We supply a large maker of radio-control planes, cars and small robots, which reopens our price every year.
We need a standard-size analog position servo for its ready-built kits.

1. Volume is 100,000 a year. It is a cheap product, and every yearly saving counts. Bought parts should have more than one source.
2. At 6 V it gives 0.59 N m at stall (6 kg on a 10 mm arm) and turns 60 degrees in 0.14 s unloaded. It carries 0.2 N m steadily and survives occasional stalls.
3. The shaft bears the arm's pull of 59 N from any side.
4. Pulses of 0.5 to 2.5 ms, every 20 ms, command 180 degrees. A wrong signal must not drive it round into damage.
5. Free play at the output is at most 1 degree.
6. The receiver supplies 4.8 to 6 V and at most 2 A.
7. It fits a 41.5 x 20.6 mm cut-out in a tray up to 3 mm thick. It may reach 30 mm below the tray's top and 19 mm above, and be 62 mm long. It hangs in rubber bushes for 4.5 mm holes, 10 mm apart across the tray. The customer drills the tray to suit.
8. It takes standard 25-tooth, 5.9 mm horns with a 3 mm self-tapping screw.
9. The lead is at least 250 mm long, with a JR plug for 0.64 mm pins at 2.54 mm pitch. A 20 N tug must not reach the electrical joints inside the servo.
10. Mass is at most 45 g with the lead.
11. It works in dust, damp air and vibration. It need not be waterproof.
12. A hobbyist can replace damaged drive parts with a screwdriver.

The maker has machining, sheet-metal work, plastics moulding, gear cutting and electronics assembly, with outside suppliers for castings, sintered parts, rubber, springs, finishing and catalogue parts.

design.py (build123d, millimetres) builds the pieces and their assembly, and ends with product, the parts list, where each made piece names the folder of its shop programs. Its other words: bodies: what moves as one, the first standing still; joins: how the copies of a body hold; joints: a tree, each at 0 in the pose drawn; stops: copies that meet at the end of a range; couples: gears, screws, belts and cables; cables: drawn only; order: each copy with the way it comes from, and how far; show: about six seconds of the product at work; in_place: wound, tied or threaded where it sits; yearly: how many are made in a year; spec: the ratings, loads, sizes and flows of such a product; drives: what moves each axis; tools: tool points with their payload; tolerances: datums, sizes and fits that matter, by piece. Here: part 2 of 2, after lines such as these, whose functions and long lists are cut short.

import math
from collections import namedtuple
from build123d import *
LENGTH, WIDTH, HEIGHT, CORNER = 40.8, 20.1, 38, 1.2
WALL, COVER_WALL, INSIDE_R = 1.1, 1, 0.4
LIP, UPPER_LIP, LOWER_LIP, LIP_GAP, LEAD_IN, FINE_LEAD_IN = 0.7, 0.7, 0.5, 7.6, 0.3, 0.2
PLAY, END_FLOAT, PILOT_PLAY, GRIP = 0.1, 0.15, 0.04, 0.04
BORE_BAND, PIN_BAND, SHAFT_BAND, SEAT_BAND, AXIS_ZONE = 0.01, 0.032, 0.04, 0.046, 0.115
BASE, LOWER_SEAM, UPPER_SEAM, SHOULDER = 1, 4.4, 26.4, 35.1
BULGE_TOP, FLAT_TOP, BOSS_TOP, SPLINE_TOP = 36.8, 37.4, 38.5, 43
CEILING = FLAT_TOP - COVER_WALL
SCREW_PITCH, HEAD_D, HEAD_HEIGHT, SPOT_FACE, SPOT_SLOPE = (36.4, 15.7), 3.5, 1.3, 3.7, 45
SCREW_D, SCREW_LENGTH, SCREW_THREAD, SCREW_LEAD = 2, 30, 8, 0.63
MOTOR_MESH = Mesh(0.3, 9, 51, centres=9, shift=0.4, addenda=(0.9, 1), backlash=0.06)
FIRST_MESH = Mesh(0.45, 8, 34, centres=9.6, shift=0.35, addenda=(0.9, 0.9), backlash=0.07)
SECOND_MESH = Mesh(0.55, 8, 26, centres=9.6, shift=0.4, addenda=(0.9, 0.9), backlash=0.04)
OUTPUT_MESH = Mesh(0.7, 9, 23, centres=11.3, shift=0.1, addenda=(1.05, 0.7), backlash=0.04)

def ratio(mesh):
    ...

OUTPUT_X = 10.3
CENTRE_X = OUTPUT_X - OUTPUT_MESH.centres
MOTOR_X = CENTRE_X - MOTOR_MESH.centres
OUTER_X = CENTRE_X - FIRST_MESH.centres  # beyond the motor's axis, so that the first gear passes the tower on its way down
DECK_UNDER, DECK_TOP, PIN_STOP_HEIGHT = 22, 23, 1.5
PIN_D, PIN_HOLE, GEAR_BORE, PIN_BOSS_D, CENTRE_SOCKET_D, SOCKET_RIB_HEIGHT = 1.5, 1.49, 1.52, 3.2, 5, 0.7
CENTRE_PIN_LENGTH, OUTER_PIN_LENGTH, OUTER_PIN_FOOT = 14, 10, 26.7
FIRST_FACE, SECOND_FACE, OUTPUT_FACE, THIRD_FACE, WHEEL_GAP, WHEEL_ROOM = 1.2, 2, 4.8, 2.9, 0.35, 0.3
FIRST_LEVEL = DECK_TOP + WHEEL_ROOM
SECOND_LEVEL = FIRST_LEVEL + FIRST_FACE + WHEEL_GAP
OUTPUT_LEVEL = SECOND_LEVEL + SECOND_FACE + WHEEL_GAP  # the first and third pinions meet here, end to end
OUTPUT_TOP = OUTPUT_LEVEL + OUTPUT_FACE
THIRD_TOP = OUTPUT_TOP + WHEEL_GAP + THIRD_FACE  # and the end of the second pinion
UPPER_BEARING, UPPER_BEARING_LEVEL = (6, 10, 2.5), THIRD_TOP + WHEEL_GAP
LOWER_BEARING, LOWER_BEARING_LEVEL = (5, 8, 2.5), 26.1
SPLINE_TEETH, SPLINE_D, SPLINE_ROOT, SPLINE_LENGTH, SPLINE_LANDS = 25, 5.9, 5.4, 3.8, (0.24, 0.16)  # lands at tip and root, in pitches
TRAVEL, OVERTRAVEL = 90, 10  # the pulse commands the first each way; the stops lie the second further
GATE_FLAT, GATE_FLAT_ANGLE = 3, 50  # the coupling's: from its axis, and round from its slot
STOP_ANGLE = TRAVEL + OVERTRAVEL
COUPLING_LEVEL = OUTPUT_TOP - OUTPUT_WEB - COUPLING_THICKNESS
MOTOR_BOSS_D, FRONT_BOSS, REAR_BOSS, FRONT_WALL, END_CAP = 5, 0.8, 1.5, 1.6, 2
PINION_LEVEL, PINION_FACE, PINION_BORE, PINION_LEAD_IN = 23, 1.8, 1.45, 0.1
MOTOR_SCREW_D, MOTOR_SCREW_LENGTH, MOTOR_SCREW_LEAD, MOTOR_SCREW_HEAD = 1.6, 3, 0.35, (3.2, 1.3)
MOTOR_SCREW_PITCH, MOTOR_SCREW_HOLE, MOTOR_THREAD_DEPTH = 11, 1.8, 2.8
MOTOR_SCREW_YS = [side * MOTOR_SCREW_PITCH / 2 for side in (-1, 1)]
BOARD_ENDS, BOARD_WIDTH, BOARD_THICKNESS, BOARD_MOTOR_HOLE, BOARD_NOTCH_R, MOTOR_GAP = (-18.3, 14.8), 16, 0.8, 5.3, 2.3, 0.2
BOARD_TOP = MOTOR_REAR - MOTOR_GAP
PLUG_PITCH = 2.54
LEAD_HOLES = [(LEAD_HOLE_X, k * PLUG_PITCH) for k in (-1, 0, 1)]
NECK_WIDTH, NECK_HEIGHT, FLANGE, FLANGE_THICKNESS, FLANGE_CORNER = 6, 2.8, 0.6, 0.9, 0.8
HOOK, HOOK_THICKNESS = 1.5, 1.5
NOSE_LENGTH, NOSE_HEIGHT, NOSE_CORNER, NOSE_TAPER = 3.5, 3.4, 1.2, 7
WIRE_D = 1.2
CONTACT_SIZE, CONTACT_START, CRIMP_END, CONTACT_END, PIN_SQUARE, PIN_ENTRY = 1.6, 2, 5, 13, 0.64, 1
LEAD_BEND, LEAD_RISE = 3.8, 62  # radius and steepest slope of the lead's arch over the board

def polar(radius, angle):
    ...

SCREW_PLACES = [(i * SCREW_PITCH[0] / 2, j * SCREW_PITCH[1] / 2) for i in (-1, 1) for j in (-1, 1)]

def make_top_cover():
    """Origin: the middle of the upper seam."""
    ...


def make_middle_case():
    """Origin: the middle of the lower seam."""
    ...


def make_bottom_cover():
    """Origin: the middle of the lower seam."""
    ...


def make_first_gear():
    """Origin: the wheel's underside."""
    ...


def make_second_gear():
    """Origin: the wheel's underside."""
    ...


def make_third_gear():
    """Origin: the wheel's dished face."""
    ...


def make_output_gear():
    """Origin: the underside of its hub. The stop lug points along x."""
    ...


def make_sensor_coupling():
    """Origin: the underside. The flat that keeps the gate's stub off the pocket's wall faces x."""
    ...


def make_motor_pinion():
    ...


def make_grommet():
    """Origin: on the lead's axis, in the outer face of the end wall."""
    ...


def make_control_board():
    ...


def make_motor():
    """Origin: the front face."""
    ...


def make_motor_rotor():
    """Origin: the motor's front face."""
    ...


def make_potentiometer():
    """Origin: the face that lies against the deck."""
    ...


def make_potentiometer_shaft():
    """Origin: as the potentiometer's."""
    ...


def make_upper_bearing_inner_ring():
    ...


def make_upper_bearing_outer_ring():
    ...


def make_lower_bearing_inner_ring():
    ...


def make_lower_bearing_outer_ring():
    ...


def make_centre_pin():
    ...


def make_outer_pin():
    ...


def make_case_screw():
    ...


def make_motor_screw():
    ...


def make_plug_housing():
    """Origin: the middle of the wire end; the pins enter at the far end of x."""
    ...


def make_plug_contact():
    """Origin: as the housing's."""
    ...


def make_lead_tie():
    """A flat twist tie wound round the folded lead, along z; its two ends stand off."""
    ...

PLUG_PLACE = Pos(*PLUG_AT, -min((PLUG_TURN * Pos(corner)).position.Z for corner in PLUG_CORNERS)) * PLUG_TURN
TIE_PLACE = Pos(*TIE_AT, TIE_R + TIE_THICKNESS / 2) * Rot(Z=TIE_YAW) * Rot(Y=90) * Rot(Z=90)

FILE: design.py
# Run of the flat lead outside the case: x, y, z of the brown wire, and how far the ribbon leans to the left of hanging plumb
LEAD_RUN = [
    (28.8, -0.6, 5.9, 90), (32.5, -0.3, 8.6, 95), (35.9, -0.8, 9.2, 65), (37.9, -2.9, 8.5, 15), (37.5, -6.5, 7.1, -25), (35, -9.4, 5, -20), (31.6, -12.2, 3.6, -20),
    (24.1, -15.6, 3.1, -30), (17.3, -17.4, 3.5, -25), (11, -19.4, 4.4, -10), (6.3, -21.4, 4.5, 5), (2.8, -22.8, 4.7, -5), (-1.1, -22.1, 4.1, -30), (-6.3, -18.4, 3.1, -55),
    (-10.4, -18.2, 2.8, -55), (-15.1, -20.6, 2.5, -50), (-18.8, -23.9, 2.7, -45), (-21.1, -28.3, 3, -15), (-20.2, -31.8, 2.9, 20), (-17.2, -33.4, 2.8, 30), (-12.9, -32.6, 2.8, 30),
    (-6.7, -30.5, 3.1, 25), (-0.4, -27.9, 3.9, 20), (7.6, -24.7, 4.5, 0), (11.1, -23.5, 4.3, 10), (16.2, -22.5, 3.6, 25), (23.6, -22, 3, 45), (29.9, -22.5, 3.2, 40),
    (34.5, -22.2, 4.6, 40), (37.5, -20.5, 6.4, 30), (39.1, -17.4, 8.2, 15), (39.1, -13.9, 9.6, 5), (37.2, -11.4, 10.5, 0), (33.6, -10.9, 10.9, -10), (29.6, -12.4, 10.5, -25),
    (26.1, -15.1, 9.5, -35), (22.5, -17.5, 8.1, -35), (18.1, -19.2, 6.4, -20), (11.3, -20.7, 4.8, -10), (6.8, -22.6, 4.4, 0), (3.1, -23.8, 4.2, -5), (-1.2, -23.4, 3.8, -30),
    (-6.6, -20.1, 2.9, -55), (-10.4, -20, 2.6, -55), (-14.4, -22, 2.3, -50), (-18, -24.8, 2.5, -40), (-19.6, -27.9, 3.1, -5), (-18.9, -30.5, 3, 15), (-16.7, -32, 2.8, 25),
    (-13.1, -31.4, 2.8, 30), (-7.1, -29.1, 3.1, 25), (-0.9, -26.8, 4, 20), (7.1, -23.7, 4.9, 0), (11.2, -22, 4.7, 5), (16, -20.6, 5, -5), (21, -19, 5.9, -30),
]


def headings(points):
    """The direction of a smooth curve at each of its points."""
    points = [Vector(p) for p in points]
    steps = [(b - a).normalized() for a, b in zip(points, points[1:])]
    return [(a + b).normalized() for a, b in zip([steps[0], *steps], [*steps, steps[-1]])]


def cable(diameter, finish, stations):
    return {"d": diameter, "finish": finish, "through": [["case", [round(v, 2) for v in Vector(p)], [round(v, 3) for v in Vector(way).normalized()]] for p, way in stations]}


def lead_wire(k, finish):
    """Wire k of the lead (0 ground, 1 supply, 2 signal): from its hole in the board, through the grommet and the tie, to its contact."""
    x, y = LEAD_HOLES[k]
    y_flat, mouth = (k - 1) * WIRE_D, LENGTH / 2 + FLANGE_THICKNESS + NOSE_LENGTH
    hook, (run_in, rise) = LENGTH / 2 - WALL - HOOK_THICKNESS, polar(LEAD_BEND, 90 - LEAD_RISE)
    crest = LOWER_SEAM + 2 * (LEAD_BEND - rise)
    inside = [((x, y, BOARD_TOP - BOARD_THICKNESS), (0, 0, 1)), ((x, y, crest - LEAD_BEND), (0, 0, 1)), ((x + LEAD_BEND, y, crest), (1, 0, 0)), ((hook - 2 * run_in, y_flat, crest), (1, 0, 0)),
              ((hook - run_in, y_flat, (crest + LOWER_SEAM) / 2), (rise, 0, -run_in)), ((hook, y_flat, LOWER_SEAM), (1, 0, 0)), ((mouth, y_flat, LOWER_SEAM), (1, 0, 0))]
    spine, run = [p[:3] for p in LEAD_RUN], []
    for (*point, tilt), way in zip(LEAD_RUN, headings(spine)):
        left = Vector(0, 0, 1).cross(way).normalized()
        plumb, aside = polar(k * WIRE_D, tilt)
        run.append(Vector(point) + left.cross(way) * plumb + left * aside)
    mouth_of_plug, crimp = ((PLUG_PLACE * Pos(depth, (1 - k) * PLUG_PITCH, 0)).position for depth in (0, CRIMP_END))
    ways = headings([inside[-1][0], *run, mouth_of_plug])[1:-1]
    return cable(WIRE_D, finish, [*inside, *zip(run, ways), (mouth_of_plug, crimp - mouth_of_plug), (crimp, crimp - mouth_of_plug)])


if __name__ == "__main__":
    screw, motor_screw, contact = make_case_screw(), make_motor_screw(), make_plug_contact()
    assembly = Compound(children=[
        Location((0, 0, LOWER_SEAM)) * make_middle_case(),  # Middle case-1
        Location((0, 0, UPPER_SEAM)) * make_top_cover(),  # Top cover-1
        Location((0, 0, LOWER_SEAM)) * make_bottom_cover(),  # Bottom cover-1
        *[Location((x, y, HEAD_HEIGHT), (180, 0, 0)) * screw for x, y in SCREW_PLACES],  # Case screw
        Location((MOTOR_X, 0, DECK_UNDER)) * make_motor(),  # Motor-1
        Location((MOTOR_X, 0, DECK_UNDER)) * make_motor_rotor(),  # Motor rotor-1
        *[Location((MOTOR_X, y, DECK_TOP)) * motor_screw for y in MOTOR_SCREW_YS],  # Motor screw
        Location((MOTOR_X, 0, PINION_LEVEL)) * make_motor_pinion(),  # Motor pinion-1
        Location((CENTRE_X, 0, DECK_UNDER)) * make_centre_pin(),  # Centre pin-1
        Location((OUTER_X, 0, OUTER_PIN_FOOT)) * make_outer_pin(),  # Outer pin-1
        Location((CENTRE_X, 0, FIRST_LEVEL)) * make_first_gear(),  # First gear-1
        Location((OUTER_X, 0, SECOND_LEVEL)) * make_second_gear(),  # Second gear-1
        Location((CENTRE_X, 0, THIRD_TOP), (180, 0, 0)) * make_third_gear(),  # Third gear-1
        Location((OUTPUT_X, 0, LOWER_BEARING_LEVEL)) * make_output_gear(),  # Output gear-1
        Location((OUTPUT_X, 0, UPPER_BEARING_LEVEL)) * make_upper_bearing_inner_ring(),  # Upper bearing inner ring-1
        Location((OUTPUT_X, 0, UPPER_BEARING_LEVEL)) * make_upper_bearing_outer_ring(),  # Upper bearing outer ring-1
        Location((OUTPUT_X, 0, LOWER_BEARING_LEVEL)) * make_lower_bearing_inner_ring(),  # Lower bearing inner ring-1
        Location((OUTPUT_X, 0, LOWER_BEARING_LEVEL)) * make_lower_bearing_outer_ring(),  # Lower bearing outer ring-1
        Location((OUTPUT_X, 0, COUPLING_LEVEL), (0, 0, GATE_FLAT_ANGLE)) * make_sensor_coupling(),  # Sensor coupling-1
        Location((OUTPUT_X, 0, DECK_UNDER)) * make_potentiometer(),  # Potentiometer-1
        Location((OUTPUT_X, 0, DECK_UNDER)) * make_potentiometer_shaft(),  # Potentiometer shaft-1
        Location((0, 0, BOARD_TOP), (180, 0, 0)) * make_control_board(),  # Control board-1
        Location((LENGTH / 2, 0, LOWER_SEAM)) * make_grommet(),  # Grommet-1
        PLUG_PLACE * make_plug_housing(),  # Plug housing-1
        *[PLUG_PLACE * Location((0, k * PLUG_PITCH, 0)) * contact for k in (1, 0, -1)],  # Plug contact
        TIE_PLACE * make_lead_tie(),  # Lead tie-1
    ])

STALL_TORQUE, SECONDS_FOR_60 = 0.59, 0.14
MOTOR = "brushed DC motor 17 x 17, 6 V, 14500 rpm, 4.6 mNm and 1.4 A at stall, knurled 1.5 mm shaft, face tapped 2 x M1.6"
POTENTIOMETER = "servo potentiometer 5k 5% linear 0.05 W, 11 mm, 220 degrees, long board legs"
PLUG = "JR servo plug, 3 crimp sockets at 2.54 mm, 6 V 3 A"
MR106, MR85 = "ball bearing MR106 6x10x2.5", "ball bearing MR85ZZ 5x8x2.5"
ABOVE, BELOW = [0, 0, 1], [0, 0, -1]


def fit(x, z, diameter, band, **place):
    """A round face that is held evenly about its drawn size, by a point on its axis."""
    return {"at": [x, 0, round(z, 2)], "d": diameter, "size": [-band, band], **place}


product = {
    "name": "Standard analog RC servo, 6 kg cm",
    "yearly": 100000,
    "pieces": {
        "Top cover": {"folder": "top_cover", "material": "PA6-GF30", "finish": "black plastic"},
        "Middle case": {"folder": "middle_case", "material": "PA6-GF30", "finish": "black plastic"},
        "Bottom cover": {"folder": "bottom_cover", "material": "PA6-GF30", "finish": "black plastic"},
        "First gear": {"folder": "first_gear", "material": "acetal (POM)", "finish": "white plastic"},
        "Second gear": {"folder": "second_gear", "material": "PA6-GF30", "finish": "white plastic"},
        "Third gear": {"folder": "third_gear", "material": "PA6-GF30", "finish": "white plastic"},
        "Output gear": {"folder": "output_gear", "material": "PA6-GF30", "finish": "white plastic"},
        "Sensor coupling": {"folder": "sensor_coupling", "material": "acetal (POM)", "finish": "white plastic"},
        "Motor pinion": {"folder": "motor_pinion", "material": "brass C360", "finish": "brass"},
        "Grommet": {"folder": "grommet", "material": "TPU", "finish": "black rubber"},
        "Control board": {"folder": "control_board", "material": "FR4", "finish": "green plastic"},
        "Case screw": {"bought": f"thread-forming screw for plastics {SCREW_D}x{SCREW_LENGTH}, JIS pan head, cross recess", "material": "steel", "finish": "blackened steel",
                       "threads": [{"male": True, "d": SCREW_D, "pitch": -SCREW_LEAD, "from": [0, 0, SCREW_THREAD - SCREW_LENGTH], "to": [0, 0, -SCREW_LENGTH]}]},
        "Motor screw": {"bought": f"ISO7045 M{MOTOR_SCREW_D}x{MOTOR_SCREW_LENGTH}"},
        "Centre pin": {"bought": f"hardened and ground dowel pin DIN 6325 {PIN_D}x{CENTRE_PIN_LENGTH}", "material": "bearing steel 100Cr6", "finish": "steel"},
        "Outer pin": {"bought": f"hardened and ground dowel pin DIN 6325 {PIN_D}x{OUTER_PIN_LENGTH}", "material": "bearing steel 100Cr6", "finish": "steel"},
        "Motor": {"bought": MOTOR, "material": "steel", "finish": "zinc steel", "grams": 10.5,
                  "threads": [{"male": False, "d": MOTOR_SCREW_D, "pitch": MOTOR_SCREW_LEAD, "from": [0, y, 0], "to": [0, y, -MOTOR_THREAD_DEPTH]} for y in MOTOR_SCREW_YS]},
        "Motor rotor": {"bought": MOTOR, "material": "steel", "finish": "copper", "grams": 4.5},
        "Potentiometer": {"bought": POTENTIOMETER, "material": "PBT-GF30", "finish": "dark grey plastic", "grams": 1.1},
        "Potentiometer shaft": {"bought": POTENTIOMETER, "material": "PBT-GF30", "finish": "black plastic", "grams": 0.4},
        "Upper bearing inner ring": {"bought": MR106, "material": "bearing steel 100Cr6", "finish": "steel", "grams": 0.2},
        "Upper bearing outer ring": {"bought": MR106, "material": "bearing steel 100Cr6", "finish": "steel", "grams": 0.4},
        "Lower bearing inner ring": {"bought": MR85, "material": "bearing steel 100Cr6", "finish": "steel", "grams": 0.13},
        "Lower bearing outer ring": {"bought": MR85, "material": "bearing steel 100Cr6", "finish": "steel", "grams": 0.25},
        "Plug housing": {"bought": PLUG, "material": "PA6", "finish": "black plastic", "grams": 0.2},
        "Plug contact": {"bought": PLUG, "material": "phosphor bronze", "finish": "brass", "grams": 0.08},
        "Lead tie": {"bought": "twist tie, PVC-coated wire, 60 mm", "material": "PVC", "finish": "black plastic", "grams": 0.1},
    },
    # The bearing rings are light push fits that shoulders keep in, so the gears can be changed by hand.
    "bodies": {
        "case": ["Middle case-1"],
        "output": ["Output gear-1", "Sensor coupling-1", "Potentiometer shaft-1", "Upper bearing inner ring-1", "Lower bearing outer ring-1"],
        "third gear": ["Third gear-1"],
        "second gear": ["Second gear-1"],
        "first gear": ["First gear-1"],
        "rotor": ["Motor rotor-1", "Motor pinion-1"],
    },
    "joins": [
        ["Motor pinion-1", "Motor rotor-1", "press"],
        ["Potentiometer-1", "Middle case-1", "snap"],
        ["Centre pin-1", "Middle case-1", "press"],
        ["Outer pin-1", "Middle case-1", "press"],
        ["Motor-1", "Control board-1", "solder"],
        ["Potentiometer-1", "Control board-1", "solder"],
    ],
    "joints": [
        {"name": "output", "type": "hinge", "on": "case", "moves": "output", "at": [OUTPUT_X, 0, UPPER_BEARING_LEVEL], "axis": ABOVE, "range": [-STOP_ANGLE, STOP_ANGLE]},
        {"name": "third gear", "type": "hinge", "on": "case", "moves": "third gear", "at": [CENTRE_X, 0, OUTPUT_TOP], "axis": ABOVE},
        {"name": "second gear", "type": "hinge", "on": "case", "moves": "second gear", "at": [OUTER_X, 0, OUTPUT_TOP], "axis": ABOVE},
        {"name": "first gear", "type": "hinge", "on": "case", "moves": "first gear", "at": [CENTRE_X, 0, SECOND_LEVEL], "axis": ABOVE},
        {"name": "rotor", "type": "hinge", "on": "case", "moves": "rotor", "at": [MOTOR_X, 0, DECK_UNDER], "axis": ABOVE},
    ],
    "stops": [{"joint": "output", "at": end, "between": ["Output gear-1", "Top cover-1"]} for end in (-STOP_ANGLE, STOP_ANGLE)],
    "couples": [
        {"follows": "third gear", "drive": "output", "ratio": -ratio(OUTPUT_MESH), "between": ["Third gear-1", "Output gear-1"]},
        {"follows": "second gear", "drive": "third gear", "ratio": -ratio(SECOND_MESH), "between": ["Second gear-1", "Third gear-1"]},
        {"follows": "first gear", "drive": "second gear", "ratio": -ratio(FIRST_MESH), "between": ["First gear-1", "Second gear-1"]},
        {"follows": "rotor", "drive": "first gear", "ratio": -ratio(MOTOR_MESH), "between": ["Motor pinion-1", "First gear-1"]},
    ],
    # The bores of the first three gears are moulded small and reamed; the core pins of the other fits are ground to suit the first shots. Both case pieces are measured from their seam, the centre pin and the output's bearing.
    "tolerances": {
        "First gear": {"features": [fit(0, FIRST_FACE, GEAR_BORE, BORE_BAND)]},
        "Second gear": {"features": [fit(0, OUTPUT_TOP - SECOND_LEVEL, GEAR_BORE, BORE_BAND)]},
        "Third gear": {"features": [fit(0, THIRD_FACE, GEAR_BORE, BORE_BAND)]},
        "Output gear": {"features": [fit(0, OUTPUT_LEVEL - LOWER_BEARING_LEVEL, LOWER_BEARING[1], SEAT_BAND), fit(0, CEILING - LOWER_BEARING_LEVEL, UPPER_BEARING[0], SHAFT_BAND)]},
        "Middle case": {"datums": [[0, WIDTH / 2 - LIP, UPPER_SEAM - LOWER_SEAM], [CENTRE_X, PIN_HOLE / 2, DECK_TOP - LOWER_SEAM], [OUTPUT_X, LOWER_BEARING[0] / 2, OUTPUT_LEVEL - LOWER_SEAM]],
                        "features": [fit(CENTRE_X, DECK_TOP - LOWER_SEAM, PIN_HOLE, PIN_BAND),
                                     fit(OUTER_X, OUTPUT_LEVEL - LOWER_SEAM, PIN_HOLE, PIN_BAND, position=AXIS_ZONE),
                                     fit(OUTPUT_X, OUTPUT_LEVEL - LOWER_SEAM, LOWER_BEARING[0], SHAFT_BAND, position=AXIS_ZONE),
                                     fit(MOTOR_X, DECK_TOP - LOWER_SEAM, MOTOR_BOSS_D + PILOT_PLAY, PILOT_PLAY, position=AXIS_ZONE)]},
        "Top cover": {"datums": [[0, WIDTH / 2 - LIP, 0], [CENTRE_X, PIN_D / 2, THIRD_TOP - UPPER_SEAM], [OUTPUT_X, UPPER_BEARING[1] / 2, CEILING - UPPER_SEAM]],
                      "features": [fit(CENTRE_X, THIRD_TOP - UPPER_SEAM, PIN_D, PIN_BAND),
                                   fit(OUTER_X, CEILING - UPPER_SEAM, PIN_D, PIN_BAND, position=AXIS_ZONE),
                                   fit(OUTPUT_X, CEILING - UPPER_SEAM, UPPER_BEARING[1], SEAT_BAND, position=AXIS_ZONE)]},
    },
    # 4.6 mNm x 0.96 left by the bridge x 200 x 0.67 for four greased meshes = 0.59 N m at stall; 14500 rpm / 200 = 60 degrees in 0.14 s
    "drives": [{"joint": "output", "by": ["Motor-1", "Motor rotor-1"], "rated": 0.2, "peak": STALL_TORQUE, "speed": round(60 / SECONDS_FOR_60), "brake": False}],
    # The payload is 6 kg at stall on a 10 mm horn; none is fitted, so the tool point lies on the shaft
    "tools": [{"on": "Output gear-1", "at": [OUTPUT_X, 0, SPLINE_TOP], "payload_kg": 6}],
    # Supply: one rail, 4.8 to 6 V from the receiver, 8 mA idle and 1.4 A at stall, by the red and brown wires (3 A) to J1.
    # Command: 0.5 to 2.5 ms pulses at 50 Hz, for 180 degrees, by the orange wire to the microcontroller U1; without pulses the motor coasts.
    # Current: after 1 s of stall U1 lowers the drive to 34 % at 6 V or 42 % at 4.8 V, pulsed at 20 kHz; before it reverses a running motor it shorts the terminals for 40 ms.
    # Motor: bridge of four MOSFETs, Q1 to Q4 (4 A, with dead time); its two tags are soldered through the board at M1.
    # Potentiometer: fed from U1's 2.5 V reference and read by U1; its three legs are soldered through the board at RV1. There is no brake and no stop button.
    "cables": [lead_wire(k, finish) for k, finish in enumerate(("#6e2c22 plastic", "#c8241c plastic", "#f0741e plastic"))],
    "order": [
        {"put": ["Middle case-1"]},
        {"put": ["Centre pin-1", "Outer pin-1"], "from": ABOVE, "travel": 8},
        {"group": "motor", "steps": [
            {"put": ["Motor-1", "Motor rotor-1"]},
            {"put": ["Motor pinion-1"], "from": ABOVE, "travel": 5}]},
        # The motor's plus tag, marked red, goes to -y, where the board has its square pad; plus on it turns the potentiometer's wiper toward the 2.5 V end.
        {"put": ["@motor"], "from": BELOW, "travel": 25},
        {"put": ["Motor screw-1", "Motor screw-2"], "from": ABOVE, "travel": 10},
        {"put": ["Potentiometer-1", "Potentiometer shaft-1"], "from": BELOW, "travel": 30},
        # The lead, with its grommet and plug, is soldered to the board beforehand and comes with it. Tags and legs are then soldered from the open side.
        {"put": ["Control board-1"], "from": BELOW, "travel": 8},
        {"put": ["Grommet-1"], "from": BELOW, "travel": 8},
        # Pins and teeth get 0.1 g of silicone grease as the gears go on; each gear is turned a little as it enters its mesh.
        {"put": ["First gear-1"], "from": ABOVE, "travel": 16},
        {"put": ["Second gear-1"], "from": ABOVE, "travel": 14},
        {"group": "output shaft", "steps": [
            {"put": ["Output gear-1"]},
            {"put": ["Sensor coupling-1"], "from": BELOW, "travel": 8},
            {"put": ["Lower bearing inner ring-1", "Lower bearing outer ring-1"], "from": BELOW, "travel": 6}]},
        {"put": ["@output shaft"], "from": ABOVE, "travel": 12},
        {"put": ["Third gear-1"], "from": ABOVE, "travel": 18},
        {"put": ["Upper bearing inner ring-1", "Upper bearing outer ring-1"], "from": ABOVE, "travel": 10},
        {"put": ["Top cover-1"], "from": ABOVE, "travel": 20},
        # The push fits on bearing and pins keep the top cover on as the case is turned over. The trimmer RV2 is then set so that 1.5 ms centres the shaft.
        {"put": ["Bottom cover-1"], "from": BELOW, "travel": 8},
        {"put": [f"Case screw-{k}" for k in (1, 2, 3, 4)], "from": BELOW, "travel": SCREW_LENGTH + 2},
        {"put": ["Plug housing-1", "Plug contact-1", "Plug contact-2", "Plug contact-3"], "from": ABOVE, "travel": 15},
        {"put": ["Lead tie-1"], "in_place": "wound"},
    ],
    "show": [
        {"move": {"output": TRAVEL}, "seconds": 1.2},
        {"move": {"output": -TRAVEL}, "seconds": 2},
        {"move": {"output": 45}, "seconds": 1.2},
        {"move": {"output": -45}, "seconds": 0.9},
        {"move": {"output": 0}, "seconds": 0.7},
    ],
    "spec": {
        "grams": 40, "volts": 6, "watts": 8.4,
        "loads": [{"joint": "output", "newton_metres": STALL_TORQUE},
                  {"on": "Output gear-1", "newtons": 59, "way": [0, 1, 0], "at": [OUTPUT_X, 0, SPLINE_TOP - SPLINE_LENGTH / 2]}],  # the linkage's pull on a 10 mm horn
    },
}
